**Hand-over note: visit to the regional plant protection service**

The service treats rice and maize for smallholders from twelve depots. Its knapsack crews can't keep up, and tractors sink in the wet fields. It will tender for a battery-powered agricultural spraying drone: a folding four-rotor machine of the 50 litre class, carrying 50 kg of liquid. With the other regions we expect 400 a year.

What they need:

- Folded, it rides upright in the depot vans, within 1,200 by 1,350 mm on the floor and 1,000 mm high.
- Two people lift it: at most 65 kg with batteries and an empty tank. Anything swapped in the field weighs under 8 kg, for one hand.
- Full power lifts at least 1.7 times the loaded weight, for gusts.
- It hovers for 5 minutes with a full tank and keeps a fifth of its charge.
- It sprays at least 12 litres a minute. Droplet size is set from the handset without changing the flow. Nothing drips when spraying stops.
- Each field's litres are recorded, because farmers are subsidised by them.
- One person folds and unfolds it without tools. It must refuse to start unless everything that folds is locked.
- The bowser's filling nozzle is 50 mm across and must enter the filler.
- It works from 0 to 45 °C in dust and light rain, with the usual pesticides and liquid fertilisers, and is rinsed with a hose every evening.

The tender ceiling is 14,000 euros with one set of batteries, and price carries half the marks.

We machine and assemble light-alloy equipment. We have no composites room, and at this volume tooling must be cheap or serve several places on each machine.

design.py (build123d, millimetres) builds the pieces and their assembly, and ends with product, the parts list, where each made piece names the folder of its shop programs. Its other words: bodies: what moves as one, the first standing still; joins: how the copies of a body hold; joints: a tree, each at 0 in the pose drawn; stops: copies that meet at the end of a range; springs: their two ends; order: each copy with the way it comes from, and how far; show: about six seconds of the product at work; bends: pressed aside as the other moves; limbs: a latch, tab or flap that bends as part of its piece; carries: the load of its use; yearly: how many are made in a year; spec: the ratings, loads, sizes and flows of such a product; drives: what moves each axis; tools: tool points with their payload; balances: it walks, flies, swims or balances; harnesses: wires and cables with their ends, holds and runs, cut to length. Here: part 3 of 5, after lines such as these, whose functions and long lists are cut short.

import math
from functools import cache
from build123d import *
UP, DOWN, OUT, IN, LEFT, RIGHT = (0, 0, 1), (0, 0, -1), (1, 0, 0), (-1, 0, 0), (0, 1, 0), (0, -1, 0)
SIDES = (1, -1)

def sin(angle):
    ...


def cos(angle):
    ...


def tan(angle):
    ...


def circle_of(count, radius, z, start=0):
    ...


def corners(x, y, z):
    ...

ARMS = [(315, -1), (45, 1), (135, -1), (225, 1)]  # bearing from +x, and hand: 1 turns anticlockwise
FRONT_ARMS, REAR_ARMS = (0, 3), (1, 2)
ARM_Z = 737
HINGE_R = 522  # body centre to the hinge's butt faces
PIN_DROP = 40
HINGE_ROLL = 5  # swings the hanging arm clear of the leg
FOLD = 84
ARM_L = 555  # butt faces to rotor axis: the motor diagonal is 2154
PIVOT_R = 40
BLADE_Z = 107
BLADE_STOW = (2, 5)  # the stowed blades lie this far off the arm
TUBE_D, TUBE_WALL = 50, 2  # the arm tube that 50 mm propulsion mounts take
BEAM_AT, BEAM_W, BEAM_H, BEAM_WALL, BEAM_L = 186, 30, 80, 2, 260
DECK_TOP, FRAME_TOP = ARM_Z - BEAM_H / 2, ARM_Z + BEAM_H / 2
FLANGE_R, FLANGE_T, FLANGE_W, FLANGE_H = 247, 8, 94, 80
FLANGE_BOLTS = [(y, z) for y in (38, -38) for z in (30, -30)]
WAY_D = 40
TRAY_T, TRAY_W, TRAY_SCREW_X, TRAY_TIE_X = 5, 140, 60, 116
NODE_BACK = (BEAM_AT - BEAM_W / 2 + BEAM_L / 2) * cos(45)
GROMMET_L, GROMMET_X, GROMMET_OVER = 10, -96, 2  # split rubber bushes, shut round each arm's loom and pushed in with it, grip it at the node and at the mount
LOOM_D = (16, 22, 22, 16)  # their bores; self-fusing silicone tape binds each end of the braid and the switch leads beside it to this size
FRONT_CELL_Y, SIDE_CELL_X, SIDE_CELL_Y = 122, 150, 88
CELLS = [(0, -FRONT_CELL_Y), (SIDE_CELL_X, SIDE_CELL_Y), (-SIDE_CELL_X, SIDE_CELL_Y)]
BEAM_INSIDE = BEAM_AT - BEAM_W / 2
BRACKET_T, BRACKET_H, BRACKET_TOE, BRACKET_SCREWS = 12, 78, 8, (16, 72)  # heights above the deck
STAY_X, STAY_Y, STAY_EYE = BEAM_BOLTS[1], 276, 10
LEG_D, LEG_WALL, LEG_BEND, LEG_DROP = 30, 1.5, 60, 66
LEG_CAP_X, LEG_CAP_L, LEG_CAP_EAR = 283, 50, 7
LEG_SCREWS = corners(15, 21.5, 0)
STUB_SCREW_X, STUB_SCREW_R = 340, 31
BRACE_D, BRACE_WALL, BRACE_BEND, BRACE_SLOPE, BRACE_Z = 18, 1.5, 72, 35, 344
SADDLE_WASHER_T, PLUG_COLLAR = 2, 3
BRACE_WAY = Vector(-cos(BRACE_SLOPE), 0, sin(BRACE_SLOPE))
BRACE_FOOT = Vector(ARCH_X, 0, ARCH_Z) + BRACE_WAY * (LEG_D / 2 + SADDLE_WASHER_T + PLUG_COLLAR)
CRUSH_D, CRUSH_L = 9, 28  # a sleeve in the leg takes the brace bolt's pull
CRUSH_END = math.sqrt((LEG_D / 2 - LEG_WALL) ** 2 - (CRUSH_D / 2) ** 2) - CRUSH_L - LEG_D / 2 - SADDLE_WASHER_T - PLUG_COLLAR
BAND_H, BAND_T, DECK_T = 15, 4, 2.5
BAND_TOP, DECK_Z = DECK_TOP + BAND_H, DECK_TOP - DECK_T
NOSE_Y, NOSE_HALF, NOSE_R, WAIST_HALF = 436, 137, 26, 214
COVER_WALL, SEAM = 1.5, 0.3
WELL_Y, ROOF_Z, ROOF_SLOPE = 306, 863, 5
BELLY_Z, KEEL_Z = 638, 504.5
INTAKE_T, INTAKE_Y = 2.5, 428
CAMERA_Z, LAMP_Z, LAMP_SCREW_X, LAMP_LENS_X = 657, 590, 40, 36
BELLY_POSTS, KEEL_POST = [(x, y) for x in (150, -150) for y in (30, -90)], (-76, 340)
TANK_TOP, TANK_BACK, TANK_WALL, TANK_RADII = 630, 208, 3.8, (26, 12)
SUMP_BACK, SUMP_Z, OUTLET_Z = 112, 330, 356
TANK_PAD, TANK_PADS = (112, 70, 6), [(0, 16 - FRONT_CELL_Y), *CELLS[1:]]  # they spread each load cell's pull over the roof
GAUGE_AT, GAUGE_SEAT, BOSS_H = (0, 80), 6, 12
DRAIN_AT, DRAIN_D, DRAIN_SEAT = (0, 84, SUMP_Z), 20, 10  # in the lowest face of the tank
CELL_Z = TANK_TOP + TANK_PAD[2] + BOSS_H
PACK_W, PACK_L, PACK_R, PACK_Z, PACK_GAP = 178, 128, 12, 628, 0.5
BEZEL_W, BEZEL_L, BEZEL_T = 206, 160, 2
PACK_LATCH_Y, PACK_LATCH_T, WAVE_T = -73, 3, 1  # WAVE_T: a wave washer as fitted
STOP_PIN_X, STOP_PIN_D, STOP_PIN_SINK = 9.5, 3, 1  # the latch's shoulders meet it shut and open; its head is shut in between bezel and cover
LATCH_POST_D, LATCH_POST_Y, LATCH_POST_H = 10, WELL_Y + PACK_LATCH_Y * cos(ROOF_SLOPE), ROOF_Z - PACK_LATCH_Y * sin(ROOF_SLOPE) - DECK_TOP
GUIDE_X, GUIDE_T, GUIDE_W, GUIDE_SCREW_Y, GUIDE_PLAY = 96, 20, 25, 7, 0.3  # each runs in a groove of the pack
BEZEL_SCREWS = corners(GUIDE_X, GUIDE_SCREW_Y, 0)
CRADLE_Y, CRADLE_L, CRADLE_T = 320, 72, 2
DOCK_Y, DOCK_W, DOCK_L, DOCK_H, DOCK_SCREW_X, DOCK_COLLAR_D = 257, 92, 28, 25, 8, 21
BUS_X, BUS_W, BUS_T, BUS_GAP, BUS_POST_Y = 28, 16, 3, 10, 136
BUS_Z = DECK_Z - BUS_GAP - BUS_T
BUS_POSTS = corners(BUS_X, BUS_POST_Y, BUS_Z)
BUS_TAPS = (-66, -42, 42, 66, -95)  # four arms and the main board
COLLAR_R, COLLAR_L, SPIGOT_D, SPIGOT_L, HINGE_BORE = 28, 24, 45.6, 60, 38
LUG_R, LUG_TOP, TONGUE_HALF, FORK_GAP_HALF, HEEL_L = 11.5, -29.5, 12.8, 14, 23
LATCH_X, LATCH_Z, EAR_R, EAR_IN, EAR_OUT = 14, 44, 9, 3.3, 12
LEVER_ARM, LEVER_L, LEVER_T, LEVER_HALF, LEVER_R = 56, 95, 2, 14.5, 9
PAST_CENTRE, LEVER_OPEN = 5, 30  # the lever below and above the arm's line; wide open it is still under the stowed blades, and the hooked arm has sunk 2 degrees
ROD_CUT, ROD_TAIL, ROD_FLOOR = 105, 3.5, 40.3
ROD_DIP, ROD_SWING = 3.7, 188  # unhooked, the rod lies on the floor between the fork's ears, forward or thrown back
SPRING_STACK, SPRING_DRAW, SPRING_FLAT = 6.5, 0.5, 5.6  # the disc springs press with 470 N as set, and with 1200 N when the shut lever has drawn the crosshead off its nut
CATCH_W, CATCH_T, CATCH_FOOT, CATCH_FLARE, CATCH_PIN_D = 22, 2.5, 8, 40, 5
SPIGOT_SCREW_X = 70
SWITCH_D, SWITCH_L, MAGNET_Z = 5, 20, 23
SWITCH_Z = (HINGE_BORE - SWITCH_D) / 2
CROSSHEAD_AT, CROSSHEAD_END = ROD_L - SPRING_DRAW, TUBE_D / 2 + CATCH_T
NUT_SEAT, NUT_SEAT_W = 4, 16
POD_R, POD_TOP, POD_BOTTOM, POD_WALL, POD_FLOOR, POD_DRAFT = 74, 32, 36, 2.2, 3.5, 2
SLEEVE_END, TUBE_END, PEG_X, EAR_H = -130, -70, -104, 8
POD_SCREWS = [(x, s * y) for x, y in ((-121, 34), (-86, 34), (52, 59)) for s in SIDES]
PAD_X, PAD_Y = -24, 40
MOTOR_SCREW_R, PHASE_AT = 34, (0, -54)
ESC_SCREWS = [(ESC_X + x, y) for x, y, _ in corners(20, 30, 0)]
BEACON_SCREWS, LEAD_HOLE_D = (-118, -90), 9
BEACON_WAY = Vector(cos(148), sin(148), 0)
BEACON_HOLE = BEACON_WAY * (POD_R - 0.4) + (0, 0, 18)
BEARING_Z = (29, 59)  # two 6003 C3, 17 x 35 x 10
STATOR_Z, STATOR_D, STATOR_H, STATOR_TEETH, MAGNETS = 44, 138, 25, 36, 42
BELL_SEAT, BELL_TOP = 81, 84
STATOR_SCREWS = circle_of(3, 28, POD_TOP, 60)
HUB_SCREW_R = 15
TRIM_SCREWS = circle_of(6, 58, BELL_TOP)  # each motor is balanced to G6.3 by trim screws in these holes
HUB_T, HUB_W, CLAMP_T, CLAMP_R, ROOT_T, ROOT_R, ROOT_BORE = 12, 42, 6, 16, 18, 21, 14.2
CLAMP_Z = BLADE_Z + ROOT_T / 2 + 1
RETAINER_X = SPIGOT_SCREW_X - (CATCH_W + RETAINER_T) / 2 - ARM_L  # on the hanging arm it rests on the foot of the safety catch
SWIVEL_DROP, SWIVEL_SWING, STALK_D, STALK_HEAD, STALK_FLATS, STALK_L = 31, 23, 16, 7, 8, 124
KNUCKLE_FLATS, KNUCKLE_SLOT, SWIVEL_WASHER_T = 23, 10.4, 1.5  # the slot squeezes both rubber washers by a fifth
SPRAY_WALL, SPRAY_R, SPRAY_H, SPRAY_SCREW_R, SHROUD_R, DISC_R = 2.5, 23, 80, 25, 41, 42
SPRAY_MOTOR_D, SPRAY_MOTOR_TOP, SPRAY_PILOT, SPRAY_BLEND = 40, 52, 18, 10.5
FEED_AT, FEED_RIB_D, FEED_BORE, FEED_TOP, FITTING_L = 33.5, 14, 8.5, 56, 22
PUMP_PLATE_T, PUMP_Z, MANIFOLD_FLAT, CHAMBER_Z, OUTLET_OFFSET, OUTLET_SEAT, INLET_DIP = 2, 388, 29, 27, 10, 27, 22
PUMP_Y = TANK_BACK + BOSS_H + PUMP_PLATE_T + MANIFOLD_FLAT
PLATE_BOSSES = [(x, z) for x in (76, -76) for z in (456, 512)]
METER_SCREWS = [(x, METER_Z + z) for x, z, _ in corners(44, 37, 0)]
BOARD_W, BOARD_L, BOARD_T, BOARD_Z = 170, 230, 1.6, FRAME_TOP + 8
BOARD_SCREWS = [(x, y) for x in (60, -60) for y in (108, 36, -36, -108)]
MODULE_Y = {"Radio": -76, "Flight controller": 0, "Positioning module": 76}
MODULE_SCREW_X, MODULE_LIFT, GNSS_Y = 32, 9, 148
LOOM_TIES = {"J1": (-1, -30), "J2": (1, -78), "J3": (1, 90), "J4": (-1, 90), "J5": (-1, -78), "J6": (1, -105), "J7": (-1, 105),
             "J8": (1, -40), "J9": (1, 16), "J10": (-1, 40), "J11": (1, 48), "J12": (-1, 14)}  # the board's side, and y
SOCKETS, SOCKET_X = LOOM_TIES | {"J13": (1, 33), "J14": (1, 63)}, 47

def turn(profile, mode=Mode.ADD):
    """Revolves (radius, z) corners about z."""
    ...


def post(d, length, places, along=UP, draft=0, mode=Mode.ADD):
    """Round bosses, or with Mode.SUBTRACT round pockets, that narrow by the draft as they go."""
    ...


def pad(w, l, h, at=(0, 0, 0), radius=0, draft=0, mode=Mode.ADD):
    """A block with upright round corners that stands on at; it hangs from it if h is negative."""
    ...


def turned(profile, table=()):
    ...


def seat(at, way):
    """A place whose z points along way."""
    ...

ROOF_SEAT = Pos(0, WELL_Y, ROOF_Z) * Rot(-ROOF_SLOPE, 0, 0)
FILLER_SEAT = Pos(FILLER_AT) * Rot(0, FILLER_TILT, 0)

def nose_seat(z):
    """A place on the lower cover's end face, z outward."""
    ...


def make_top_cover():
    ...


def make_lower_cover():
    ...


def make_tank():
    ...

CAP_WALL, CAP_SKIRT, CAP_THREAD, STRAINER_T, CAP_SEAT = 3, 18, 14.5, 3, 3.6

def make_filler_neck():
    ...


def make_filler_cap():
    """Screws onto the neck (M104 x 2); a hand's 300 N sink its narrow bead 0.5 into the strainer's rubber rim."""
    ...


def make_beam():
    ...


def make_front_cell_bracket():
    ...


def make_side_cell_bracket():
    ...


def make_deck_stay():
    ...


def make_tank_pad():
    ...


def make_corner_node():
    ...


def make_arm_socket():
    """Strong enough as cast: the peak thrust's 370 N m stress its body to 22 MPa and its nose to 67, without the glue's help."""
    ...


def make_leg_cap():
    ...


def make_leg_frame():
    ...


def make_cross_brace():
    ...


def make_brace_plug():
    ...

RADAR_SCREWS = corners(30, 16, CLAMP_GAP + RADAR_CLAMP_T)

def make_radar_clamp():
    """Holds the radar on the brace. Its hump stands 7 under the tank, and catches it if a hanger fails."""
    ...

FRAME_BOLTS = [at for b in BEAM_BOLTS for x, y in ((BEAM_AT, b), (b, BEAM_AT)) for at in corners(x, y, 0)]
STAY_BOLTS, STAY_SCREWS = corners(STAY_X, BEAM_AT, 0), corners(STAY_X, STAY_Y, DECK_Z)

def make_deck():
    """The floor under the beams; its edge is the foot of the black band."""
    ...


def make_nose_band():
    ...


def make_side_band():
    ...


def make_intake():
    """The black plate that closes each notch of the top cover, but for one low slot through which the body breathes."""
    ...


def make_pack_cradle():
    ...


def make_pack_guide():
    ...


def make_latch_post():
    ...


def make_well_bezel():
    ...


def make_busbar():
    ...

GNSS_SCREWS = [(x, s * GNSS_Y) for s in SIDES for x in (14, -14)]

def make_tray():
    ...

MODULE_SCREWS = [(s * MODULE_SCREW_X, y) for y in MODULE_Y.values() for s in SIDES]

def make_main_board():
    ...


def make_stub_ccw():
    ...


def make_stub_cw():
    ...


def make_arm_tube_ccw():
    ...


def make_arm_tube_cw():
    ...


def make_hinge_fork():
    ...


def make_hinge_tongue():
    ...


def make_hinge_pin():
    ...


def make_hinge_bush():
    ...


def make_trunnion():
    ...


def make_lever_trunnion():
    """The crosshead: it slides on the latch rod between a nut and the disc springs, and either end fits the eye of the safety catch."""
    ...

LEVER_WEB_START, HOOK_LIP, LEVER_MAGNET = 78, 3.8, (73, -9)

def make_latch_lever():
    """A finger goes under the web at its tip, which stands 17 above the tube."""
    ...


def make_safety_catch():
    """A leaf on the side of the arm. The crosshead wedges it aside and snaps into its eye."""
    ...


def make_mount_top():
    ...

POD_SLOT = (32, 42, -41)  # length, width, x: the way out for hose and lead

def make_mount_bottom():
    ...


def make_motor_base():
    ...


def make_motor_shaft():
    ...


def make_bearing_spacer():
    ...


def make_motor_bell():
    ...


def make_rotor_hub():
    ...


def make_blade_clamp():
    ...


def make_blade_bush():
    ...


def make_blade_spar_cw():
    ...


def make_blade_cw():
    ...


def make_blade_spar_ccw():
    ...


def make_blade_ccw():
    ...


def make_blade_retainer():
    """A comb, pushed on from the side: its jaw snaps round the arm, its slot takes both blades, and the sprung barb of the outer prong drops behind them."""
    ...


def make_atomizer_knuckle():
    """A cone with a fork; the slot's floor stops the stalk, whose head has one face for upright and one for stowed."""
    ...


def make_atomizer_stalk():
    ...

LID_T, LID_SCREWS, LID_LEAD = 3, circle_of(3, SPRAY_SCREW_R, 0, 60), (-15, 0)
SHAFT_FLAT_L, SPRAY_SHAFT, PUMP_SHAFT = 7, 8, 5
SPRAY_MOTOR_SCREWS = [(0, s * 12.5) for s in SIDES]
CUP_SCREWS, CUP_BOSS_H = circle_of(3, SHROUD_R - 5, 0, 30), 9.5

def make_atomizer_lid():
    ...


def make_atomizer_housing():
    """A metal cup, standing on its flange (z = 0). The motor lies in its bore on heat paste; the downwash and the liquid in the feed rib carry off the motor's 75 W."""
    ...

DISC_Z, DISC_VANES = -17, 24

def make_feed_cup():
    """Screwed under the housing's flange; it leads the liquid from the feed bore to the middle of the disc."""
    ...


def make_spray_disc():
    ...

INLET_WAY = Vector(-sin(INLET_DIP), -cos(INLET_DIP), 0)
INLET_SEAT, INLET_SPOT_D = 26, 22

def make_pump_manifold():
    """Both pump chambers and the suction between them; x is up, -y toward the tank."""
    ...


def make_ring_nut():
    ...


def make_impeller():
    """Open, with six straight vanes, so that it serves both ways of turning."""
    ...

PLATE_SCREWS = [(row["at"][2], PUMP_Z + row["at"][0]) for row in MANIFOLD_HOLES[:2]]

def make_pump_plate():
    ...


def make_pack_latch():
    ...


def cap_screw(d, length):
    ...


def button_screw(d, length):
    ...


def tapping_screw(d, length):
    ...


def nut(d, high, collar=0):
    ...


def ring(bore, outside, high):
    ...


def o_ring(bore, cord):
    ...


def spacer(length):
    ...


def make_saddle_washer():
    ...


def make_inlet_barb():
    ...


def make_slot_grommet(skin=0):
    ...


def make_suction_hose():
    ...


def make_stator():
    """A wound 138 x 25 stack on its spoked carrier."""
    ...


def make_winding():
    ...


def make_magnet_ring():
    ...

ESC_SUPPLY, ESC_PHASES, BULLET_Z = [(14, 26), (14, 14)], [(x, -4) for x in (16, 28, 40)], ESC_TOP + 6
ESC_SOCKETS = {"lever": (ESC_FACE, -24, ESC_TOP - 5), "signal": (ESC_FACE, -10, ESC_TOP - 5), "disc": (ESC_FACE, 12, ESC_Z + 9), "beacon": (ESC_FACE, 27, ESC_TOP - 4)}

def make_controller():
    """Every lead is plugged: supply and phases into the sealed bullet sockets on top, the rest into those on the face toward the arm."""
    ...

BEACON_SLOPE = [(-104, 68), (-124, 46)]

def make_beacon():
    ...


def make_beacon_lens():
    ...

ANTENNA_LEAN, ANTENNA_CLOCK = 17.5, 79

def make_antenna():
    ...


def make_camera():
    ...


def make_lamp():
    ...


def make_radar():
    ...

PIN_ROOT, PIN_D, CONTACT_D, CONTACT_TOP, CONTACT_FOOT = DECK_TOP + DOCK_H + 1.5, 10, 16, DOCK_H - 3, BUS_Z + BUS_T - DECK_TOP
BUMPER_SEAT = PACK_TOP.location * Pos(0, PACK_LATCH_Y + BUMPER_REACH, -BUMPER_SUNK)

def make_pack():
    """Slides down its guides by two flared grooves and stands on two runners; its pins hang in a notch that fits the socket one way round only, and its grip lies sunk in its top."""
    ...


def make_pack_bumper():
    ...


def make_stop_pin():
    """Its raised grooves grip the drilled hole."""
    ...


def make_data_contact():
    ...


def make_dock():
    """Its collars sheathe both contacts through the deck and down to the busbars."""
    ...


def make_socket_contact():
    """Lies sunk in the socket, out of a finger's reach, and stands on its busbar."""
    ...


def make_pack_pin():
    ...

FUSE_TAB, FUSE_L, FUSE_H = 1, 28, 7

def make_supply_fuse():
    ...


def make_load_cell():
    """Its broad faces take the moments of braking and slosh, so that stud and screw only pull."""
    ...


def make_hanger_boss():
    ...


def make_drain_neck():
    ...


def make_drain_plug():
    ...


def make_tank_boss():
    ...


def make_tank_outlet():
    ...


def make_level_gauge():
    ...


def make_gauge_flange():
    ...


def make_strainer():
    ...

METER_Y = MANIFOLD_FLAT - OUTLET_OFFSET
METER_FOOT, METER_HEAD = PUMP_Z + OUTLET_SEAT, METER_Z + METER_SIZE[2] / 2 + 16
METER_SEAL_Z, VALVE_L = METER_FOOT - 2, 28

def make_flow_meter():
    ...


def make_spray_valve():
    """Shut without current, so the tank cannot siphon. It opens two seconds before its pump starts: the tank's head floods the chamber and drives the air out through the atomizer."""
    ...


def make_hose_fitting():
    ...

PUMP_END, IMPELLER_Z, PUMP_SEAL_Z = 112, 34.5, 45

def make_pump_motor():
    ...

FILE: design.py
def motor_rotor(d, shaft, length):
    """The rotor of a small sealed motor, from the tip of its shaft, which has a flat and an M3 hole."""
    with BuildPart() as rotor:
        turn([(1.5, 0), (d / 2, 0), (d / 2, shaft), (11.8, shaft), (11.8, shaft + length), (0, shaft + length), (0, 8), (1.5, 8)])
        pad(2, d, SHAFT_FLAT_L, (0.4 * d + 1, 0, 0), mode=Mode.SUBTRACT)
    return rotor.part


def make_spray_motor():
    with BuildPart() as motor:
        turn([(SPRAY_SHAFT / 2 + 0.05, 0), (SPRAY_PILOT / 2 - 0.1, 0), (SPRAY_PILOT / 2 - 0.1, SPRAY_WALL), (SPRAY_MOTOR_D / 2 - 0.5, SPRAY_WALL), (SPRAY_MOTOR_D / 2, SPRAY_WALL + 0.5),
              (SPRAY_MOTOR_D / 2, SPRAY_MOTOR_TOP), (0, SPRAY_MOTOR_TOP), (0, 42), (12, 42), (12, 12), (SPRAY_SHAFT / 2 + 0.05, 12)])
        post(3, 7, [(x, y, SPRAY_WALL) for x, y in SPRAY_MOTOR_SCREWS], mode=Mode.SUBTRACT)
    return motor.part


MODULE_W, MODULE_L, MODULE_H = 76, 54, 20


def make_module():
    """A sealed, finned case that plugs onto the main board."""
    with BuildPart() as module:
        pad(MODULE_W, MODULE_L, MODULE_H, (0, 0, MODULE_LIFT), 5)
        for y in range(-18, 19, 6):
            pad(60, 2, 3, (0, y, MODULE_LIFT + MODULE_H))
        pad(5, 35.6, MODULE_LIFT)  # gasketed header and socket, 2 x 14 at 2.54
        post(6, MODULE_LIFT, [(s * MODULE_SCREW_X, 0, 0) for s in SIDES])
        post(3, 8, [(s * MODULE_SCREW_X, 0, 0) for s in SIDES], mode=Mode.SUBTRACT)
    return module.part


def make_gnss_antenna():
    with BuildPart() as antenna:
        turn([(0, 0), (20, 0), (20, 22), (15, 28), (14, 74), (10, 78), (0, 78)])
        post(3, 8, [(x, 0, 0) for x, _ in GNSS_SCREWS[:2]], mode=Mode.SUBTRACT)
    return antenna.part


# ======== Places
FLIP = Rot(180, 0, 0)
HANDS = [hand for _, hand in ARMS]
CORNER = [Rot(0, 0, bearing) * Pos(0, 0, ARM_Z) for bearing, _ in ARMS]
HINGE = [c * Pos(HINGE_R, 0, 0) * Rot(hand * HINGE_ROLL, 0, 0) for c, hand in zip(CORNER, HANDS)]
ARM = [h * Pos(0, 0, -PIN_DROP) * Rot(0, FOLD, 0) * Pos(0, 0, PIN_DROP) for h in HINGE]
MOTOR = [a * Pos(ARM_L, 0, 0) * Rot(-hand * HINGE_ROLL, 0, 0) for a, hand in zip(ARM, HANDS)]
BLADE = [[m * Pos(0, s * hand * PIVOT_R, BLADE_Z) * Rot(0, 0, 180 - hand * stow) for s, stow in zip(SIDES, BLADE_STOW)] for m, hand in zip(MOTOR, HANDS)]
BLADES = [b for pair in BLADE for b in pair]
PAD = [m * Pos(PAD_X, hand * PAD_Y, -POD_BOTTOM) for m, hand in zip(MOTOR, HANDS)]
KNUCKLE_AT = [PAD[k] * Rot(0, 0, 45 * HANDS[k]) * Pos(0, 0, -SWIVEL_DROP) for k in REAR_ARMS]
STALK_AT = [k * Rot(0, -SWIVEL_SWING, 0) for k in KNUCKLE_AT]
SPRAY = [s * Pos(0, 0, -STALK_L - LID_T - SPRAY_H) * Rot(0, 0, -60 * HANDS[k]) for s, k in zip(STALK_AT, REAR_ARMS)]
END = [Rot(0, 0, 180), Rot(0, 0, 0)]  # nose, tail
PUMP_SET = Plane((0, PUMP_Y, PUMP_Z), x_dir=UP, z_dir=IN).location
PUMP = [PUMP_SET, PUMP_SET * FLIP]
PLATE_Y = PUMP_Y - MANIFOLD_FLAT

BARBS = [seat((0, SUMP_BACK, OUTLET_Z), LEFT), PUMP_SET * seat(INLET_WAY * INLET_SEAT, INLET_WAY)]
SUCTION_PATH = [(0, SUMP_BACK + 8.5, OUTLET_Z), (0, PUMP_Y - (PUMP_Z - OUTLET_Z) / tan(INLET_DIP), OUTLET_Z), tuple((BARBS[1] * Pos(0, 0, 8.5)).position)]
BRACE_END = [Rot(0, 0, turn_by) * Plane(BRACE_FOOT, x_dir=Vector(LEFT).cross(BRACE_WAY), z_dir=BRACE_WAY).location for turn_by in (0, 180)]
PACK_LATCH = [e * ROOF_SEAT * Pos(0, PACK_LATCH_Y, BEZEL_T) for e in END]
BRACKETS = [Plane((x, y, DECK_TOP), x_dir=inward, z_dir=Vector(inward).cross(Vector(UP))).location
            for x, y, inward in ((0, -BEAM_INSIDE, LEFT), (BEAM_INSIDE, SIDE_CELL_Y, IN), (-BEAM_INSIDE, SIDE_CELL_Y, OUT))]
FUSE = Pos(BUS_X, BUS_TAPS[4], BUS_Z + BUS_T) * Rot(0, 0, 190)
DRAIN = seat(DRAIN_AT, DOWN)
VALVE = [Pos(s * CHAMBER_Z, PLATE_Y + METER_Y, METER_HEAD) for s in SIDES]
TERMINALS = [Pos(s * BUS_X, y, BUS_Z + BUS_T + FUSE_TAB * ((s, y) == (1, BUS_TAPS[4]))) for s in SIDES for y in BUS_TAPS]
ROD = [h * Pos(-LATCH_X, 0, LATCH_Z) * Rot(0, ROD_DIP, 0) for h in HINGE]
LEVER = [a * Pos(LATCH_X, 0, LATCH_Z) * Rot(0, PAST_CENTRE, 0) for a in ARM]
CATCH = [a * Pos(SPIGOT_SCREW_X, 0, 0) * Rot(0, 0, 90 - 90 * hand) for a, hand in zip(ARM, HANDS)]
RETAINER = [m * Plane((RETAINER_X, 0, 0), x_dir=(0, hand, 0), z_dir=(hand, 0, 0)).location for m, hand in zip(MOTOR, HANDS)]
BEACON_TOP, BEACON_FOOT = (Vector(x, 0, z) for x, z in BEACON_SLOPE)
BEACON_FACE = Plane((BEACON_TOP + BEACON_FOOT) / 2, x_dir=BEACON_TOP - BEACON_FOOT, z_dir=(BEACON_TOP - BEACON_FOOT).cross(Vector(LEFT))).location

if __name__ == "__main__":
    node, beam, socket, leg_cap, leg = make_corner_node(), make_beam(), make_arm_socket(), make_leg_cap(), make_leg_frame()
    brace_plug, saddle_washer, nose_band, side_band, intake = make_brace_plug(), make_saddle_washer(), make_nose_band(), make_side_band(), make_intake()
    cradle, guide, bezel, pack_latch, busbar = make_pack_cradle(), make_pack_guide(), make_well_bezel(), make_pack_latch(), make_busbar()
    pack, dock, camera, lamp = make_pack(), make_dock(), make_camera(), make_lamp()
    module, gnss_antenna, load_cell, tank_boss = make_module(), make_gnss_antenna(), make_load_cell(), make_tank_boss()
    stub_cw, stub_ccw, tube_cw, tube_ccw = make_stub_cw(), make_stub_ccw(), make_arm_tube_cw(), make_arm_tube_ccw()
    fork, tongue, hinge_pin, hinge_bush, trunnion, lever = make_hinge_fork(), make_hinge_tongue(), make_hinge_pin(), make_hinge_bush(), make_trunnion(), make_latch_lever()
    mount_top, mount_bottom, controller, beacon, beacon_lens, antenna = make_mount_top(), make_mount_bottom(), make_controller(), make_beacon(), make_beacon_lens(), make_antenna()
    motor_base, motor_shaft, bearing_spacer, bell = make_motor_base(), make_motor_shaft(), make_bearing_spacer(), make_motor_bell()
    stator, winding, magnet_ring = make_stator(), make_winding(), make_magnet_ring()
    hub, blade_clamp, blade_bush, blade_cw, blade_ccw, retainer = make_rotor_hub(), make_blade_clamp(), make_blade_bush(), make_blade_cw(), make_blade_ccw(), make_blade_retainer()
    spar_cw, spar_ccw = make_blade_spar_cw(), make_blade_spar_ccw()
    knuckle, stalk, spray_lid, spray_housing, feed_cup, disc = make_atomizer_knuckle(), make_atomizer_stalk(), make_atomizer_lid(), make_atomizer_housing(), make_feed_cup(), make_spray_disc()
    spray_motor, spray_rotor, pump_motor, pump_rotor = make_spray_motor(), motor_rotor(SPRAY_SHAFT, 27.1, 29.8), make_pump_motor(), motor_rotor(PUMP_SHAFT, 34.6, 37.8)
    ring_nut, impeller, pump_seal, meter_seal = make_ring_nut(), make_impeller(), o_ring(42.5, 2), o_ring(9.5, 1.5)
    belly_post, keel_post = spacer(55), spacer(120)
    thumb_screw = turned([(0, -10), (2, -10), (2, 0), (9, 0), (9, 11), (8, 12), (0, 12)])
    clinch_nut = turned([(2, -0.9), (2.7, -0.9), (2.7, 0), (3.95, 0), (3.95, 2), (2, 2)])
    tank_vent = turned([(4, -10), (6, -10), (6, 0), (10, 0), (10, 3), (8, 5), (4, 5)])
    shoulder_screw = turned([(0, -9), (2, -9), (2, 0), (3, 0), (3, 4), (5.5, 4), (5.5, 6), (5, 6.5), (1.5, 6.5), (1.5, 4), (0, 4)])
    stay, side_bracket, tank_pad, contact, pack_pin = make_deck_stay(), make_side_cell_bracket(), make_tank_pad(), make_socket_contact(), make_pack_pin()
    latch_post, lever_trunnion, catch, spray_valve, hose_fitting = make_latch_post(), make_lever_trunnion(), make_safety_catch(), make_spray_valve(), make_hose_fitting()
    hanger_boss, bumper, data_contact, stop_pin = make_hanger_boss(), make_pack_bumper(), make_data_contact(), make_stop_pin()
    terminal_cap = turned([(4.3, 2), (5.5, 2), (5.5, 9.5), (4, 11), (0, 11), (0, 9.5), (4.3, 9)])
    lead_grommet = turned([(3, -4.2), (LEAD_HOLE_D / 2, -4.2), (5.2, -3), (LEAD_HOLE_D / 2, -3), (LEAD_HOLE_D / 2, 0), (6, 0), (6, 1), (3, 1)])
    slot_grommet, slot_plug = make_slot_grommet(), make_slot_grommet(skin=1.5)
    latch_rod = turned([(0, -ROD_CUT), (3, -ROD_CUT), (3, 0), (0, 0)])
    assembly = Compound(children=[
        *[c * node for c in CORNER],  # Corner node
        *[Rot(0, 0, 90 * k - 90) * Pos(0, BEAM_AT, ARM_Z) * beam for k in range(4)],  # Beam
        Pos(0, 0, DECK_Z) * make_deck(),  # Deck-1
        *[e * Pos(0, 0, DECK_TOP) * nose_band for e in END],  # Nose band
        *[Pos(s * (WAIST_HALF - BAND_T / 2), 0, DECK_TOP) * side_band for s in SIDES],  # Side band
        *[e * Pos(0, INTAKE_Y, DECK_TOP) * Rot(90, 0, 0) * intake for e in END],  # Intake
        *[e * Pos(0, CRADLE_Y, PACK_Z - CRADLE_T) * cradle for e in END],  # Pack cradle
        *[Pos(x, y, FRAME_TOP) * cap_screw(5, 90) for x, y, z in FRAME_BOLTS if (x, y, z) not in STAY_BOLTS],  # Frame bolt
        *[e * Plane.YZ.offset(s * STAY_X - BRACKET_T / 2).location * Pos(0, DECK_TOP) * stay for e in END for s in SIDES],  # Deck stay
        *[Pos(x, y, FRAME_TOP + STAY_EYE) * cap_screw(5, 100) for x, y, _ in STAY_BOLTS],  # Stay bolt
        *[Pos(x, y, DECK_Z) * FLIP * nut(5, 4.7, 1.5) for x, y, _ in FRAME_BOLTS],  # Frame nut
        *[Pos(at) * FLIP * button_screw(5, 12) for at in STAY_SCREWS],  # Stay screw
        BRACKETS[0] * Pos(0, 0, -BRACKET_T / 2) * make_front_cell_bracket(),  # Front cell bracket-1
        *[b * Pos(0, 0, -BRACKET_T / 2) * side_bracket for b in BRACKETS[1:]],  # Side cell bracket
        *[b * seat((-BEAM_WALL, z, 0), IN) * cap_screw(5, 12) for b in BRACKETS for z in BRACKET_SCREWS],  # Bracket screw
        *[Pos(at) * FLIP * ring(4, 6, 10) for at in corners(TRAY_SCREW_X, BEAM_AT, FRAME_TOP)],  # Rivet nut
        *[c * socket for c in CORNER],  # Arm socket
        *[c * seat((FLANGE_R + FLANGE_T, y, z), OUT) * cap_screw(6, 20) for c in CORNER for y, z in FLANGE_BOLTS],  # Socket bolt
        *[Rot(0, 0, turn_by) * leg for turn_by in (0, 180)],  # Leg frame
        *[c * Pos(LEG_CAP_X, 0, -LEG_DROP) * leg_cap for c in CORNER],  # Leg cap
        *[c * Pos(LEG_CAP_X + x, y, -LEG_DROP - LEG_CAP_EAR) * FLIP * cap_screw(5, 16) for c in CORNER for x, y, _ in LEG_SCREWS],  # Leg screw
        Location() * make_cross_brace(),  # Cross brace-1
        *[b * Pos(0, 0, -PLUG_COLLAR) * brace_plug for b in BRACE_END],  # Brace plug
        *[b * Pos(0, 0, -PLUG_COLLAR - SADDLE_WASHER_T) * saddle_washer for b in BRACE_END],  # Saddle washer
        *[b * Pos(0, 0, CRUSH_END) * ring(6.4, CRUSH_D, CRUSH_L) for b in BRACE_END],  # Crush sleeve
        *[b * Pos(0, 0, CRUSH_END) * FLIP * button_screw(6, 45) for b in BRACE_END],  # Brace bolt
        Pos(0, 0, BRACE_Z) * make_radar(),  # Radar-1
        Pos(0, 0, BRACE_Z) * make_radar_clamp(),  # Radar clamp-1
        *[Pos(x, y, BRACE_Z + z) * button_screw(3, 10) for x, y, z in RADAR_SCREWS],  # Radar screw
        Location() * make_top_cover(),  # Top cover-1
        Location() * make_lower_cover(),  # Lower cover-1
        *[Pos(x, y, BELLY_Z + COVER_WALL) * belly_post for x, y in BELLY_POSTS],  # Belly post
        *[Pos(x, y, DECK_TOP) * button_screw(4, 10) for x, y in BELLY_POSTS],  # Post screw
        *[Pos(x, y, BELLY_Z) * FLIP * button_screw(4, 10) for x, y in BELLY_POSTS],  # Belly screw
        *[e * Pos(*KEEL_POST, KEEL_Z + COVER_WALL) * keel_post for e in END],  # Keel post
        *[e * Pos(*KEEL_POST, PACK_Z) * button_screw(4, 10) for e in END],  # Post screw
        *[e * Pos(*KEEL_POST, KEEL_Z) * FLIP * thumb_screw for e in END],  # Thumb screw
        *[e * nose_seat(CAMERA_Z) * camera for e in END],  # Camera
        *[e * nose_seat(CAMERA_Z) * Pos(0, 0, 7) * ring(0, 10, 1.5) for e in END],  # Camera lens
        *[e * nose_seat(CAMERA_Z) * Pos(0, 0, -COVER_WALL) * FLIP * nut(12, 6) for e in END],  # Camera nut
        *[e * nose_seat(LAMP_Z) * lamp for e in END],  # Lamp
        *[e * nose_seat(LAMP_Z) * Pos(s * LAMP_LENS_X, 2, 23) * ring(0, 18, 2.5) for e in END for s in SIDES],  # Lamp lens
        *[e * nose_seat(LAMP_Z) * Pos(s * LAMP_SCREW_X, 0, -COVER_WALL) * FLIP * button_screw(4, 10) for e in END for s in SIDES],  # Lamp screw
        *[e * Pos(s * GUIDE_X, WELL_Y, DECK_TOP) * guide for e in END for s in SIDES],  # Pack guide
        *[e * Pos(x, WELL_Y + y, DECK_Z) * FLIP * button_screw(4, 12) for e in END for x, y, _ in BEZEL_SCREWS],  # Guide screw
        *[e * ROOF_SEAT * bezel for e in END],  # Well bezel
        *[e * ROOF_SEAT * Pos(x, y, BEZEL_T) * button_screw(4, 12) for e in END for x, y, _ in BEZEL_SCREWS],  # Bezel screw
        *[p * pack_latch for p in PACK_LATCH],  # Pack latch
        *[p * Pos(0, 0, PACK_LATCH_T) * ring(6.4, 11, WAVE_T) for p in PACK_LATCH],  # Pack latch washer
        *[p * shoulder_screw for p in PACK_LATCH],  # Pack latch screw
        *[p * Pos(STOP_PIN_X, 0, -BEZEL_T) * stop_pin for p in PACK_LATCH],  # Stop pin
        *[e * Pos(0, LATCH_POST_Y, DECK_TOP) * latch_post for e in END],  # Latch post
        *[e * Pos(0, LATCH_POST_Y, DECK_Z) * FLIP * button_screw(4, 12) for e in END],  # Guide screw
        *[e * Pos(0, WELL_Y, PACK_Z) * pack for e in END],  # Battery pack
        *[e * Pos(0, WELL_Y, PACK_Z) * BUMPER_SEAT * bumper for e in END],  # Pack bumper
        *[e * Pos(0, DOCK_Y, PIN_ROOT) * data_contact for e in END],  # Data contact
        *[e * Pos(0, DOCK_Y, DECK_TOP) * dock for e in END],  # Pack socket
        *[e * Pos(s * BUS_X, DOCK_Y, PIN_ROOT) * pack_pin for e in END for s in SIDES],  # Pack contact
        *[e * Pos(s * BUS_X, DOCK_Y, DECK_TOP) * contact for e in END for s in SIDES],  # Socket contact
        *[e * Pos(s * DOCK_SCREW_X, DOCK_Y, DECK_Z) * FLIP * button_screw(4, 10) for e in END for s in SIDES],  # Pack socket screw
        *[Pos(0, 0, BUS_Z + BUS_T / 2) * Rot(0, over, 0) * Pos(BUS_X, 0, -BUS_T / 2) * busbar for over in (0, 180)],  # Busbar
        *[Pos(at) * FLIP * button_screw(6, 12) for at in corners(BUS_X, DOCK_Y, BUS_Z)],  # Busbar screw
        *[Pos(x, y, z + BUS_T) * ring(4.3, 10, BUS_GAP) for x, y, z in BUS_POSTS],  # Busbar spacer
        *[Pos(at) * FLIP * cap_screw(4, 22) for at in BUS_POSTS],  # Spacer screw
        *[Pos(x, y, DECK_TOP) * nut(4, 3.2, 1.8) for x, y, _ in BUS_POSTS],  # Spacer nut
        *[Pos(s * BUS_X, y, BUS_Z) * ring(0, 5, 12) for s in SIDES for y in BUS_TAPS],  # Terminal stud
        FUSE * make_supply_fuse(),  # Supply fuse-1
        *[t * nut(5, 4.7, 1.5) for t in TERMINALS],  # Terminal nut
        *[t * terminal_cap for t in TERMINALS],  # Terminal cap
        Pos(0, 0, FRAME_TOP) * make_tray(),  # Tray-1
        *[Pos(at) * button_screw(4, 12) for at in corners(TRAY_SCREW_X, BEAM_AT, FRAME_TOP + TRAY_T)],  # Tray screw
        *[Pos(x, y, FRAME_TOP) * ring(3, 4.2, 8) for x, y in BOARD_SCREWS],  # Board standoff
        Pos(0, 0, BOARD_Z) * make_main_board(),  # Main board-1
        *[Pos(x, y, BOARD_Z + BOARD_T) * button_screw(3, 8) for x, y in BOARD_SCREWS],  # Board screw
        Pos(0, MODULE_Y["Radio"], BOARD_Z + BOARD_T) * module,  # Radio-1
        Pos(0, MODULE_Y["Flight controller"], BOARD_Z + BOARD_T) * module,  # Flight controller-1
        Pos(0, MODULE_Y["Positioning module"], BOARD_Z + BOARD_T) * module,  # Positioning module-1
        *[Pos(x, y, BOARD_Z) * FLIP * button_screw(3, 8) for x, y in MODULE_SCREWS],  # Module screw
        *[e * Pos(0, GNSS_Y, FRAME_TOP + TRAY_T) * gnss_antenna for e in END],  # Satellite antenna
        *[Pos(x, y, FRAME_TOP) * FLIP * button_screw(3, 10) for x, y in GNSS_SCREWS],  # Satellite antenna screw
        Location() * make_tank(),  # Tank-1
        FILLER_SEAT * make_filler_neck(),  # Filler neck-1
        FILLER_SEAT * make_strainer(),  # Strainer-1
        FILLER_SEAT * Pos(0, 0, CAP_SEAT) * make_filler_cap(),  # Filler cap-1
        FILLER_SEAT * Pos(0, 0, CAP_SEAT + CAP_WALL) * tank_vent,  # Tank vent-1
        FILLER_SEAT * Pos(0, 0, CAP_SEAT) * FLIP * nut(12, 6),  # Vent nut-1
        *[Pos(x, y, TANK_TOP) * tank_pad for x, y in TANK_PADS],  # Tank pad
        *[Pos(x, y, CELL_Z - BOSS_H) * hanger_boss for x, y in CELLS],  # Hanger boss
        *[seat((x, TANK_BACK, z), LEFT) * tank_boss for x, z in PLATE_BOSSES],  # Tank boss
        *[Pos(x, y, CELL_Z) * load_cell for x, y in CELLS],  # Load cell
        *[Pos(x, y, DECK_TOP + BRACKET_TOE) * button_screw(6, 20) for x, y in CELLS],  # Load cell screw
        Pos(*GAUGE_AT, TANK_TOP) * make_level_gauge(),  # Level gauge-1
        Pos(*GAUGE_AT, TANK_TOP) * make_gauge_flange(),  # Gauge flange-1
        Pos(*GAUGE_AT, TANK_TOP + GAUGE_SEAT + 0.78) * o_ring(24, 2),  # Gauge seal-1
        BARBS[0] * make_tank_outlet(),  # Tank outlet-1
        DRAIN * make_drain_neck(),  # Drain neck-1
        DRAIN * Pos(0, 0, DRAIN_SEAT) * make_drain_plug(),  # Drain plug-1
        DRAIN * Pos(0, 0, DRAIN_SEAT + 0.78) * o_ring(DRAIN_D, 2),  # Drain seal-1
        Pos(0, PLATE_Y, 0) * Rot(90, 0, 0) * make_pump_plate(),  # Pump plate-1
        *[seat((x, PLATE_Y, z), LEFT) * button_screw(6, 10) for x, z in PLATE_BOSSES],  # Plate screw
        PUMP_SET * make_pump_manifold(),  # Pump manifold-1
        *[seat((x, PLATE_Y - PUMP_PLATE_T, z), RIGHT) * button_screw(4, 10) for x, z in PLATE_SCREWS],  # Manifold screw
        BARBS[1] * make_inlet_barb(),  # Inlet barb-1
        BARBS[1] * Pos(0, 0, 0.58) * o_ring(16, 1.5),  # Inlet seal-1
        Location() * make_suction_hose(),  # Suction hose-1
        *[b * Pos(0, 0, 10) * ring(20.6, 22, 7) for b in BARBS],  # Hose clip
        *[p * pump_motor for p in PUMP],  # Pump motor
        *[p * Pos(0, 0, IMPELLER_Z - SHAFT_FLAT_L) * pump_rotor for p in PUMP],  # Pump rotor
        *[p * Pos(0, 0, IMPELLER_Z) * FLIP * impeller for p in PUMP],  # Impeller
        *[p * Pos(0, 0, IMPELLER_Z - 9) * FLIP * button_screw(3, 8) for p in PUMP],  # Impeller screw
        *[p * Pos(0, 0, PUMP_SEAL_Z) * pump_seal for p in PUMP],  # Pump seal
        *[p * ring_nut for p in PUMP],  # Ring nut
        Pos(0, PLATE_Y, 0) * make_flow_meter(),  # Flow meter-1
        *[Pos(s * CHAMBER_Z, PLATE_Y + METER_Y, METER_SEAL_Z) * meter_seal for s in SIDES],  # Meter seal
        *[v * spray_valve for v in VALVE],  # Spray valve
        *[seat((x, PLATE_Y - PUMP_PLATE_T, z), RIGHT) * clinch_nut for x, z in METER_SCREWS],  # Meter nut
        *[seat((x, PLATE_Y + 4, z), LEFT) * button_screw(4, 10) for x, z in METER_SCREWS],  # Meter screw
        *[c * stub_cw for c in CORNER[::2]],  # Stub CW
        *[c * stub_ccw for c in CORNER[1::2]],  # Stub CCW
        *[c * seat((STUB_SCREW_X, s * STUB_SCREW_R, 0), (0, s, 0)) * button_screw(6, 8) for c in CORNER for s in SIDES],  # Stub screw
        *[CORNER[k] * seat((NODE_BACK - 2, 0, 0), OUT) * ring(LOOM_D[k], WAY_D + GROMMET_OVER, GROMMET_L) for k in FRONT_ARMS],  # Front node grommet
        *[CORNER[k] * seat((NODE_BACK - 2, 0, 0), OUT) * ring(LOOM_D[k], WAY_D + GROMMET_OVER, GROMMET_L) for k in REAR_ARMS],  # Rear node grommet
        *[MOTOR[k] * seat((GROMMET_X, 0, 0), OUT) * ring(LOOM_D[k], TUBE_D - 2 * TUBE_WALL + GROMMET_OVER, GROMMET_L) for k in FRONT_ARMS],  # Front arm grommet
        *[MOTOR[k] * seat((GROMMET_X, 0, 0), OUT) * ring(LOOM_D[k], TUBE_D - 2 * TUBE_WALL + GROMMET_OVER, GROMMET_L) for k in REAR_ARMS],  # Rear arm grommet
        *[h * fork for h in HINGE],  # Hinge fork
        *[h * seat((-SPIGOT_SCREW_X, s * TUBE_D / 2, 0), (0, s, 0)) * button_screw(4, 6) for h in HINGE for s in SIDES],  # Fork screw
        *[h * seat((-0.5, 0, SWITCH_Z), IN) * ring(0, SWITCH_D, SWITCH_L) for h in HINGE],  # Arm switch
        *[h * seat((0, 0, -PIN_DROP), LEFT) * hinge_pin for h in HINGE],  # Hinge pin
        *[h * seat((0, -COLLAR_R, -PIN_DROP), RIGHT) * nut(8, 6.8, 2.4) for h in HINGE],  # Hinge nut
        *[a * tongue for a in ARM],  # Hinge tongue
        *[a * seat((0, s * TONGUE_HALF, -PIN_DROP), (0, s, 0)) * hinge_bush for a in ARM for s in SIDES],  # Hinge bush
        *[a * seat((0.2, 0, MAGNET_Z), OUT) * ring(0, 4, 3) for a in ARM],  # Switch magnet
        *[c * seat((0, -TUBE_D / 2, 0), RIGHT) * button_screw(4, 6) for c in CATCH],  # Tongue screw
        *[c * catch for c in CATCH],  # Safety catch
        *[c * seat((0, TUBE_D / 2 + CATCH_T + 1.5, 0), LEFT) * button_screw(4, 10) for c in CATCH],  # Catch screw
        *[a * seat((COLLAR_L + SPIGOT_L - 1, 0, SWITCH_Z), IN) * ring(0, SWITCH_D, SWITCH_L) for a in ARM],  # Lever switch
        *[a * seat((LATCH_X, s * EAR_IN, LATCH_Z), (0, s, 0)) * ring(0, 6, 12) for a in ARM for s in SIDES],  # Lever pin
        *[at * lever for at in LEVER],  # Latch lever
        *[at * seat((LEVER_MAGNET[0], LEVER_HALF - LEVER_T, LEVER_MAGNET[1]), RIGHT) * ring(0, 8, 5) for at in LEVER],  # Lever magnet
        *[r * Rot(90, 0, 0) * trunnion for r in ROD],  # Trunnion
        *[r * Pos(CROSSHEAD_AT, 0, 0) * Rot(90, 0, 0) * lever_trunnion for r in ROD],  # Lever trunnion
        *[r * seat((ROD_CUT - ROD_TAIL, 0, 0), OUT) * latch_rod for r in ROD],  # Latch rod
        *[r * seat((CROSSHEAD_AT - NUT_SEAT, 0, 0), IN) * nut(6, 3.2) for r in ROD],  # Rod nut
        *[r * seat((CROSSHEAD_AT + NUT_SEAT, 0, 0), OUT) * ring(6.2, 12.5, SPRING_STACK) for r in ROD],  # Latch spring
        *[r * seat((CROSSHEAD_AT + NUT_SEAT + SPRING_STACK, 0, 0), OUT) * nut(6, 5.2, 1.8) for r in ROD],  # Setting nut
        *[a * tube_cw for a in ARM[::2]],  # Arm tube CW
        *[a * tube_ccw for a in ARM[1::2]],  # Arm tube CCW
        *[m * mount_top for m in MOTOR],  # Mount top
        *[m * mount_bottom for m in MOTOR],  # Mount bottom
        *[m * Pos(x, y, -EAR_H) * FLIP * cap_screw(5, 16) for m in MOTOR for x, y in POD_SCREWS],  # Mount screw
        *[m * controller for m in MOTOR],  # Motor controller
        *[m * Pos(x, y, -POD_BOTTOM) * FLIP * button_screw(3, 8) for m in MOTOR for x, y in ESC_SCREWS],  # Controller screw
        *[m * seat(BEACON_HOLE, BEACON_WAY) * lead_grommet for m in MOTOR],  # Lead grommet
        *[s * Pos(*LID_LEAD, SPRAY_H + LID_T) * lead_grommet for s in SPRAY],  # Lead grommet
        *[MOTOR[k] * slot_grommet for k in REAR_ARMS],  # Slot grommet
        *[MOTOR[k] * slot_plug for k in FRONT_ARMS],  # Slot plug
        *[m * beacon for m in MOTOR],  # Beacon
        *[m * BEACON_FACE * Pos(0, s * 21) * beacon_lens for m in MOTOR for s in SIDES],  # Beacon lens
        *[m * Pos(x, 0, POD_TOP + 4) * cap_screw(3, 10) for m in MOTOR for x in BEACON_SCREWS],  # Beacon screw
        *[m * motor_base for m in MOTOR],  # Motor base
        *[m * Pos(at) * FLIP * button_screw(6, 12) for m in MOTOR for at in circle_of(4, MOTOR_SCREW_R, POD_TOP - POD_FLOOR, 45)],  # Motor screw
        *[m * stator for m in MOTOR],  # Stator
        *[m * Pos(x, y, STATOR_Z + STATOR_H) * cap_screw(4, 35) for m in MOTOR for x, y, _ in STATOR_SCREWS],  # Stator screw
        *[m * Pos(*PHASE_AT, POD_TOP - POD_FLOOR) * ring(0, 21.8, STATOR_Z - 4 - POD_TOP + POD_FLOOR) for m in MOTOR],  # Phase boot
        *[m * end * winding for m in MOTOR for end in (Pos(0, 0, STATOR_Z) * FLIP, Pos(0, 0, STATOR_Z + STATOR_H))],  # Winding
        *[m * Pos(0, 0, z) * ring(23.2, 35, 10) for m in MOTOR for z in BEARING_Z],  # Bearing outer ring
        *[m * Pos(0, 0, z) * ring(17, 22.8, 10) for m in MOTOR for z in BEARING_Z],  # Bearing inner ring
        *[m * bearing_spacer for m in MOTOR],  # Bearing spacer
        *[m * motor_shaft for m in MOTOR],  # Motor shaft
        *[m * Pos(0, 0, BEARING_Z[0] - 3) * ring(8.4, 22, 3) for m in MOTOR],  # Shaft washer
        *[m * Pos(0, 0, BEARING_Z[0] - 3) * FLIP * button_screw(8, 16) for m in MOTOR],  # Shaft screw
        *[m * bell for m in MOTOR],  # Motor bell

        *[m * Pos(TRIM_SCREWS[0]) * button_screw(3, 6) for m in MOTOR],  # Trim screw
        *[m * magnet_ring for m in MOTOR],  # Magnet ring
        *[m * Pos(0, 0, BELL_TOP) * hub for m in MOTOR],  # Rotor hub
        *[m * Pos(at) * cap_screw(5, 22) for m in MOTOR for at in circle_of(4, HUB_SCREW_R, BELL_TOP + HUB_T, 45)],  # Hub screw
        *[b * blade_cw for pair in BLADE[::2] for b in pair],  # Blade CW
        *[b * blade_ccw for pair in BLADE[1::2] for b in pair],  # Blade CCW
        *[b * spar_cw for pair in BLADE[::2] for b in pair],  # Blade spar CW
        *[b * spar_ccw for pair in BLADE[1::2] for b in pair],  # Blade spar CCW
        *[b * blade_bush for b in BLADES],  # Blade bush
        *[b * Pos(0, 0, z) * ring(ROOT_BORE, 32, 1) for b in BLADES for z in (-ROOT_T / 2 - 1, ROOT_T / 2)],  # Blade washer
        *[b * Pos(0, 0, -ROOT_T / 2 - 1 - WAVE_T) * ring(14.4, 28, WAVE_T) for b in BLADES],  # Blade spring washer
        *[m * Pos(0, 0, CLAMP_Z) * blade_clamp for m in MOTOR],  # Blade clamp
        *[b * Pos(0, 0, CLAMP_Z + CLAMP_T - BLADE_Z) * ring(8.4, 16, 1.6) for b in BLADES],  # Blade bolt washer
        *[b * Pos(0, 0, CLAMP_Z + CLAMP_T + 1.6 - BLADE_Z) * cap_screw(8, 40) for b in BLADES],  # Blade bolt
        *[at * retainer for at in RETAINER],  # Blade retainer
        *[PAD[k] * Rot(0, 0, ANTENNA_CLOCK * HANDS[k]) * antenna for k in FRONT_ARMS],  # Radio antenna
        *[p * Pos(0, 0, POD_FLOOR) * nut(12, 6) for p in PAD],  # Pad nut
        *[k * knuckle for k in KNUCKLE_AT],  # Atomizer knuckle
        *[k * seat((0, s * STALK_FLATS / 2, 0), (0, s, 0)) * ring(5.1, 13, SWIVEL_WASHER_T) for k in KNUCKLE_AT for s in SIDES],  # Swivel washer
        *[k * seat((0, KNUCKLE_FLATS / 2, 0), LEFT) * button_screw(5, 30) for k in KNUCKLE_AT],  # Swivel bolt
        *[k * seat((0, -KNUCKLE_FLATS / 2, 0), RIGHT) * nut(5, 4.7, 1.5) for k in KNUCKLE_AT],  # Swivel nut
        *[s * stalk for s in STALK_AT],  # Atomizer stalk
        *[s * Pos(0, 0, SPRAY_H) * spray_lid for s in SPRAY],  # Atomizer lid
        *[s * Pos(0, 0, SPRAY_H) * FLIP * nut(10, 5) for s in SPRAY],  # Stalk nut
        *[s * Pos(x, y, SPRAY_H + LID_T) * button_screw(3, 10) for s in SPRAY for x, y, _ in LID_SCREWS],  # Lid screw
        *[s * spray_housing for s in SPRAY],  # Atomizer housing
        *[s * feed_cup for s in SPRAY],  # Feed cup
        *[s * Pos(x, y, SPRAY_WALL) * tapping_screw(2.9, 9.5) for s in SPRAY for x, y, _ in CUP_SCREWS],  # Cup screw
        *[s * Pos(FEED_AT, 0, FEED_TOP) * hose_fitting for s in SPRAY],  # Hose fitting
        *[s * spray_motor for s in SPRAY],  # Atomizer motor
        *[s * Pos(x, y, 0) * FLIP * button_screw(3, 8) for s in SPRAY for x, y in SPRAY_MOTOR_SCREWS],  # Atomizer motor screw
        *[s * Pos(0, 0, DISC_Z + 2) * spray_rotor for s in SPRAY],  # Atomizer rotor
        *[s * Pos(0, 0, DISC_Z) * disc for s in SPRAY],  # Spray disc
        *[s * Pos(0, 0, DISC_Z) * FLIP * button_screw(3, 8) for s in SPRAY],  # Disc screw
    ])


# ======== Wiring
def point(place, x, y, z):
    return list((place * Pos(x, y, z)).position)


def way(place, direction):
    return list((place * Pos(*direction)).position - place.position)


SENSOR_BUS = ["GND", "CAN2H", "CAN2L"]
SOCKET_NETS = {
    "J1": ["VBAT", "GND"],
    **{f"J{n + 1}": ["CAN1H", "CAN1L", f"PWM{n}", "GND", f"LOCK{n}", "GND"] for n in (1, 2, 3, 4)},
    **{f"J{n + 5}": ["+12V_AUX", "LAMP", "+5V_AUX", "GND", f"VIDEO{n}", "CAN1H", "CAN1L", "GND"] for n in (1, 2)},
    **{f"J{n + 7}": ["+5V_TANK", *SENSOR_BUS] for n in (1, 2, 3)},
    "J11": ["PUMP1", "PUMP2", "GND", "GND", "VPUMP", "VPUMP"],  # 67 V only where an arm's plug has its floating reed switch
    "J12": ["+5V_TANK", "GND", "LEVEL"],
    "J13": ["+12V_AUX", *SENSOR_BUS] * 2,
    "J14": ["+12V_VALVE", "+12V_VALVE", "VALVE1", "VALVE2"]}  # no voltage between the pins that supply a load cell
COLOURS = {"GND": "black", "CAN1H": "yellow", "CAN1L": "green", "CAN2H": "yellow", "CAN2L": "green", "LAMP": "blue", "VALVE1": "blue", "VALVE2": "blue"}
WORLD = Location()


def colour(net):
    return COLOURS.get(net, "red" if net[0] == "+" or net in ("VBAT", "VPUMP") else "white")


def end(on, by, place, at, out, row=None, **more):
    return {"on": on, "by": by, "at": point(place, *at), "out": way(place, Vector(out).normalized()), **({"row": way(place, row)} if row else {}), **more}


def plug(ref):
    return {"board": "Main board-1", "ref": ref, "after": "Tray screw-1", "fitted_in_place": True, "keyed": "each loom is tied in front of its own socket; like sockets within its reach are pinned so that a swap does no harm"}


def tray_tie(ref, d):
    side, y = LOOM_TIES[ref]
    return {"tie": "Tray-1", "at": [side * TRAY_TIE_X, y, FRAME_TOP + TRAY_T + d / 2], "along": OUT, "after": "Tray screw-1"}


def to_tie(ref, name="board"):
    """From an upright socket in an arch to the loom's tie on the tray."""
    side, y = SOCKETS[ref]
    return [name, 135, [side * (SOCKET_X + 24), y, BOARD_Z + 44], "tie"]


def over_edge(ref):
    """Where a loom turns down beside the tray."""
    side, y = LOOM_TIES[ref]
    return [side * (TRAY_TIE_X + 32), y, FRAME_TOP - 24]


def lug(pole, y, out):
    return end(f"Busbar-{1 if pole > 0 else 2}", "ring M5", WORLD, (pole * BUS_X, y, BUS_Z + BUS_T), out, UP, after="Hinge nut-4")


def cores(ref, first, count, step=1):
    return [[net, str(first + i * step), str(i + 1), colour(net), 0.5 if colour(net) in ("red", "black", "blue") else 0.05] for i, net in enumerate(SOCKET_NETS[ref][first - 1::step][:count])]


def cable(kind, d, ref, first, to, start="board", step=1):
    return {"kind": kind, "d": d, "from": start, "to": to, "cores": cores(ref, first, int(kind[0]), step)}


def grommet(place, k):
    return f"Front {place} grommet-{FRONT_ARMS.index(k) + 1}" if k in FRONT_ARMS else f"Rear {place} grommet-{REAR_ARMS.index(k) + 1}"


def bullets(k, at, out, row=None, **more):
    """Sealed 6 mm bullet plugs in a motor controller."""
    return end(f"Motor controller-{k + 1}", "bullet", MOTOR[k], (*at, BULLET_Z), out, row, amps=120, mm2=10, **more)


def controller_plug(k, socket, by):
    return end(f"Motor controller-{k + 1}", by, MOTOR[k], ESC_SOCKETS[socket], IN, LEFT, fitted_in_place=True)


def arm_loom(k):
    """Supply and signals of one motor; with the antenna's coax in a front arm and the spray hose in a rear one."""
    n, ref, c, h, m, hand = k + 1, f"J{k + 2}", CORNER[k], HINGE[k], MOTOR[k], HANDS[k]
    i, j = (round(math.copysign(1, f(ARMS[k][0]))) for f in (cos, sin))
    tap, pole = j * BUS_TAPS[3 if i > 0 else 2], {"near": i, "far": -i}
    loom = {
        "name": f"Arm loom {n}", "after": f"@pod {n}",
        "ends": {"near": lug(i, tap, (i, 0, 0)), "far": lug(-i, tap, (i, 0.4 * i * j, 0)), "board": plug(ref),
                 "switch": end(f"Arm switch-{n}", "lead", h, (-0.5 - SWITCH_L, 0, SWITCH_Z), IN, after=f"Hinge nut-{n}"),
                 "lever": end(f"Lever switch-{n}", "lead", ARM[k], (COLLAR_L + SPIGOT_L - 1, 0, SWITCH_Z), OUT), "input": controller_plug(k, "lever", "M5 3"),
                 "VBAT": bullets(k, ESC_SUPPLY[0], IN), "GND": bullets(k, ESC_SUPPLY[1], IN), "signal": controller_plug(k, "signal", "M5 4")},
        "holds": {"tie": tray_tie(ref, 5.6), "node": {"by": grommet("node", k), "at": point(c, NODE_BACK - 2 + GROMMET_L / 2, 0, 0), "along": way(c, OUT)},
                  "mount": {"by": grommet("arm", k), "at": point(m, GROMMET_X + GROMMET_L / 2, 0, 0), "along": way(m, OUT)}},
        "runs": [["near", 165 if i > 0 else 180, "node"], ["far", 205 if i > 0 else 260, [i * 40, tap + 26 * i * j, BUS_Z + 22], "node"], to_tie(ref),
                 ["tie", 270, [i * 152, j * 58, 770], [i * 128, j * 28, 755], [i * 96, j * 62, 745], "node"],
                 {"via": ["node", 825, point(h, -60, 0, 0), point(h, 24, 0, -12), point(ARM[k], 60, 0, 0), "mount"], "cover": "braid"}, ["node", 290, point(h, -100, 0, 15), "switch"],
                 ["mount", 100, "VBAT"], ["mount", 98, "GND"], ["mount", 65, "signal"], ["lever", 385, "mount"], ["mount", 70, "input"]],
        "wires": [[net, f"{side}.1", f"{net}.1", f"AWG8 silicone {colour(net)}", 67] for side in pole for net in ["VBAT" if pole[side] > 0 else "GND"]]
                 + [[net, f"board.{pin}", f"switch.{to}", f"AWG26 silicone {tint}", 0.01] for net, pin, to, tint, _ in cores(ref, 5, 2)]
                 + [[net, f"input.{pin}", f"lever.{pin}", f"AWG26 silicone {colour(net)}", 0.01] for pin, net in ((1, f"LEVER{n}"), (2, "GND"))],
        "cables": [cable("4x0.14 screened robot cable", 4.4, ref, 1, "signal")]}
    if k in FRONT_ARMS:
        loom["ends"] |= {"radio": end("Radio-1", "SMA", WORLD, (i * 28, MODULE_Y["Radio"] - MODULE_L / 2, MODULE_Z), RIGHT, after="Tray screw-1"),
                         "antenna": end(f"Radio antenna-{FRONT_ARMS.index(k) + 1}", "SMA", PAD[k], (0, 0, 12), UP)}
        loom["runs"] += [["radio", 180, [i * 62, -146, 800], [i * 96, -134, 760], "node"], ["mount", 108, point(PAD[k], -16, -8 * hand, 48), "antenna"]]
        loom["cables"].append({"kind": "coax", "d": 2.5, "from": "radio", "to": "antenna", "amps": 0.1})
    else:
        a = REAR_ARMS.index(k)
        loom["ends"] |= {"valve": end(f"Spray valve-{a + 1}", "fitting", VALVE[a], (0, 0, VALVE_L), UP),
                         "feed": end(f"Hose fitting-{a + 1}", "fitting", SPRAY[a], (FEED_AT, 0, FEED_TOP + FITTING_L), UP)}
        loom["runs"] += [["valve", 369, [i * 32, 231, 590], [i * 54, 170, 660], [i * 62, 110, 690], [i * 88, 98, 732], "node"], ["mount", 262, point(m, POD_SLOT[2], 0, -POD_BOTTOM), point(m, -14, 16 * hand, -72), point(m, 18, 46 * hand, -112), "feed"]]
        loom["cables"].append({"kind": "black PU hose 12x8", "d": 12, "from": "valve", "to": "feed"})
    return loom


def mount_leads(k):
    """What runs from the controller in one motor mount: the phases, the beacon's lead and, at the rear, the atomizer's."""
    n, m, hand = k + 1, MOTOR[k], HANDS[k]
    leads = [
        {"name": f"Phases {n}", "after": f"@pod {n}",
         "ends": {"motor": end(f"Phase boot-{n}", "lead", m, (*PHASE_AT, POD_TOP - POD_FLOOR), DOWN, OUT, pitch=6.4), "plugs": bullets(k, ESC_PHASES[1], RIGHT, OUT, pitch=12)},
         "runs": [["motor", 110, "plugs"]], "wires": [[phase, f"motor.{i + 1}", f"plugs.{i + 1}", f"AWG8 silicone {tint}", 65] for i, (phase, tint) in enumerate(zip("UVW", ("blue", "yellow", "orange")))]},
        {"name": f"Beacon lead {n}", "after": f"@pod {n}",
         "ends": {"beacon": end(f"Beacon-{n}", "lead", m, (-88, 40, POD_TOP), DOWN), "plug": controller_plug(k, "beacon", "M5 2")},
         "runs": [{"via": ["beacon", 108, *[point(m, *(BEACON_HOLE + BEACON_WAY * s * 7)) for s in SIDES], "plug"], "cover": "sleeve"}],
         "wires": [[net, f"plug.{i + 1}", f"beacon.{i + 1}", f"AWG26 silicone {colour(net)}", 0.1] for i, net in enumerate(("+12V_BEACON", "GND"))]}]
    if k in REAR_ARMS:
        a = REAR_ARMS.index(k)
        leads.append({
            "name": f"Atomizer lead {a + 1}", "after": f"@pod {n}",
            "ends": {"plug": controller_plug(k, "disc", "Superseal 3"), "motor": end(f"Atomizer motor-{a + 1}", "lead", SPRAY[a], (*LID_LEAD, SPRAY_MOTOR_TOP), UP)},
            "holds": {"stalk": {"tie": f"Atomizer stalk-{a + 1}", "at": point(SPRAY[a], -STALK_D / 2 - 2.6, 0, SPRAY_H + 50), "along": way(SPRAY[a], UP)}},
            "runs": [{"via": ["plug", 175 if hand > 0 else 190, point(m, -38, 13, -POD_BOTTOM), point(m, -16, 12 + 6 * hand, -56), point(m, 2, 28 * hand, -76), "stalk"], "cover": "sleeve"}, {"via": ["stalk", 82, "motor"], "cover": "sleeve"}],
            "wires": [[net, f"plug.{i + 1}", f"motor.{i + 1}", f"AWG18 silicone {colour(net)}", amps] for i, (net, amps) in enumerate((("+67V_DISC", 7.5), ("GND", 7.5), ("DISC", 0.05)))]})
    return leads
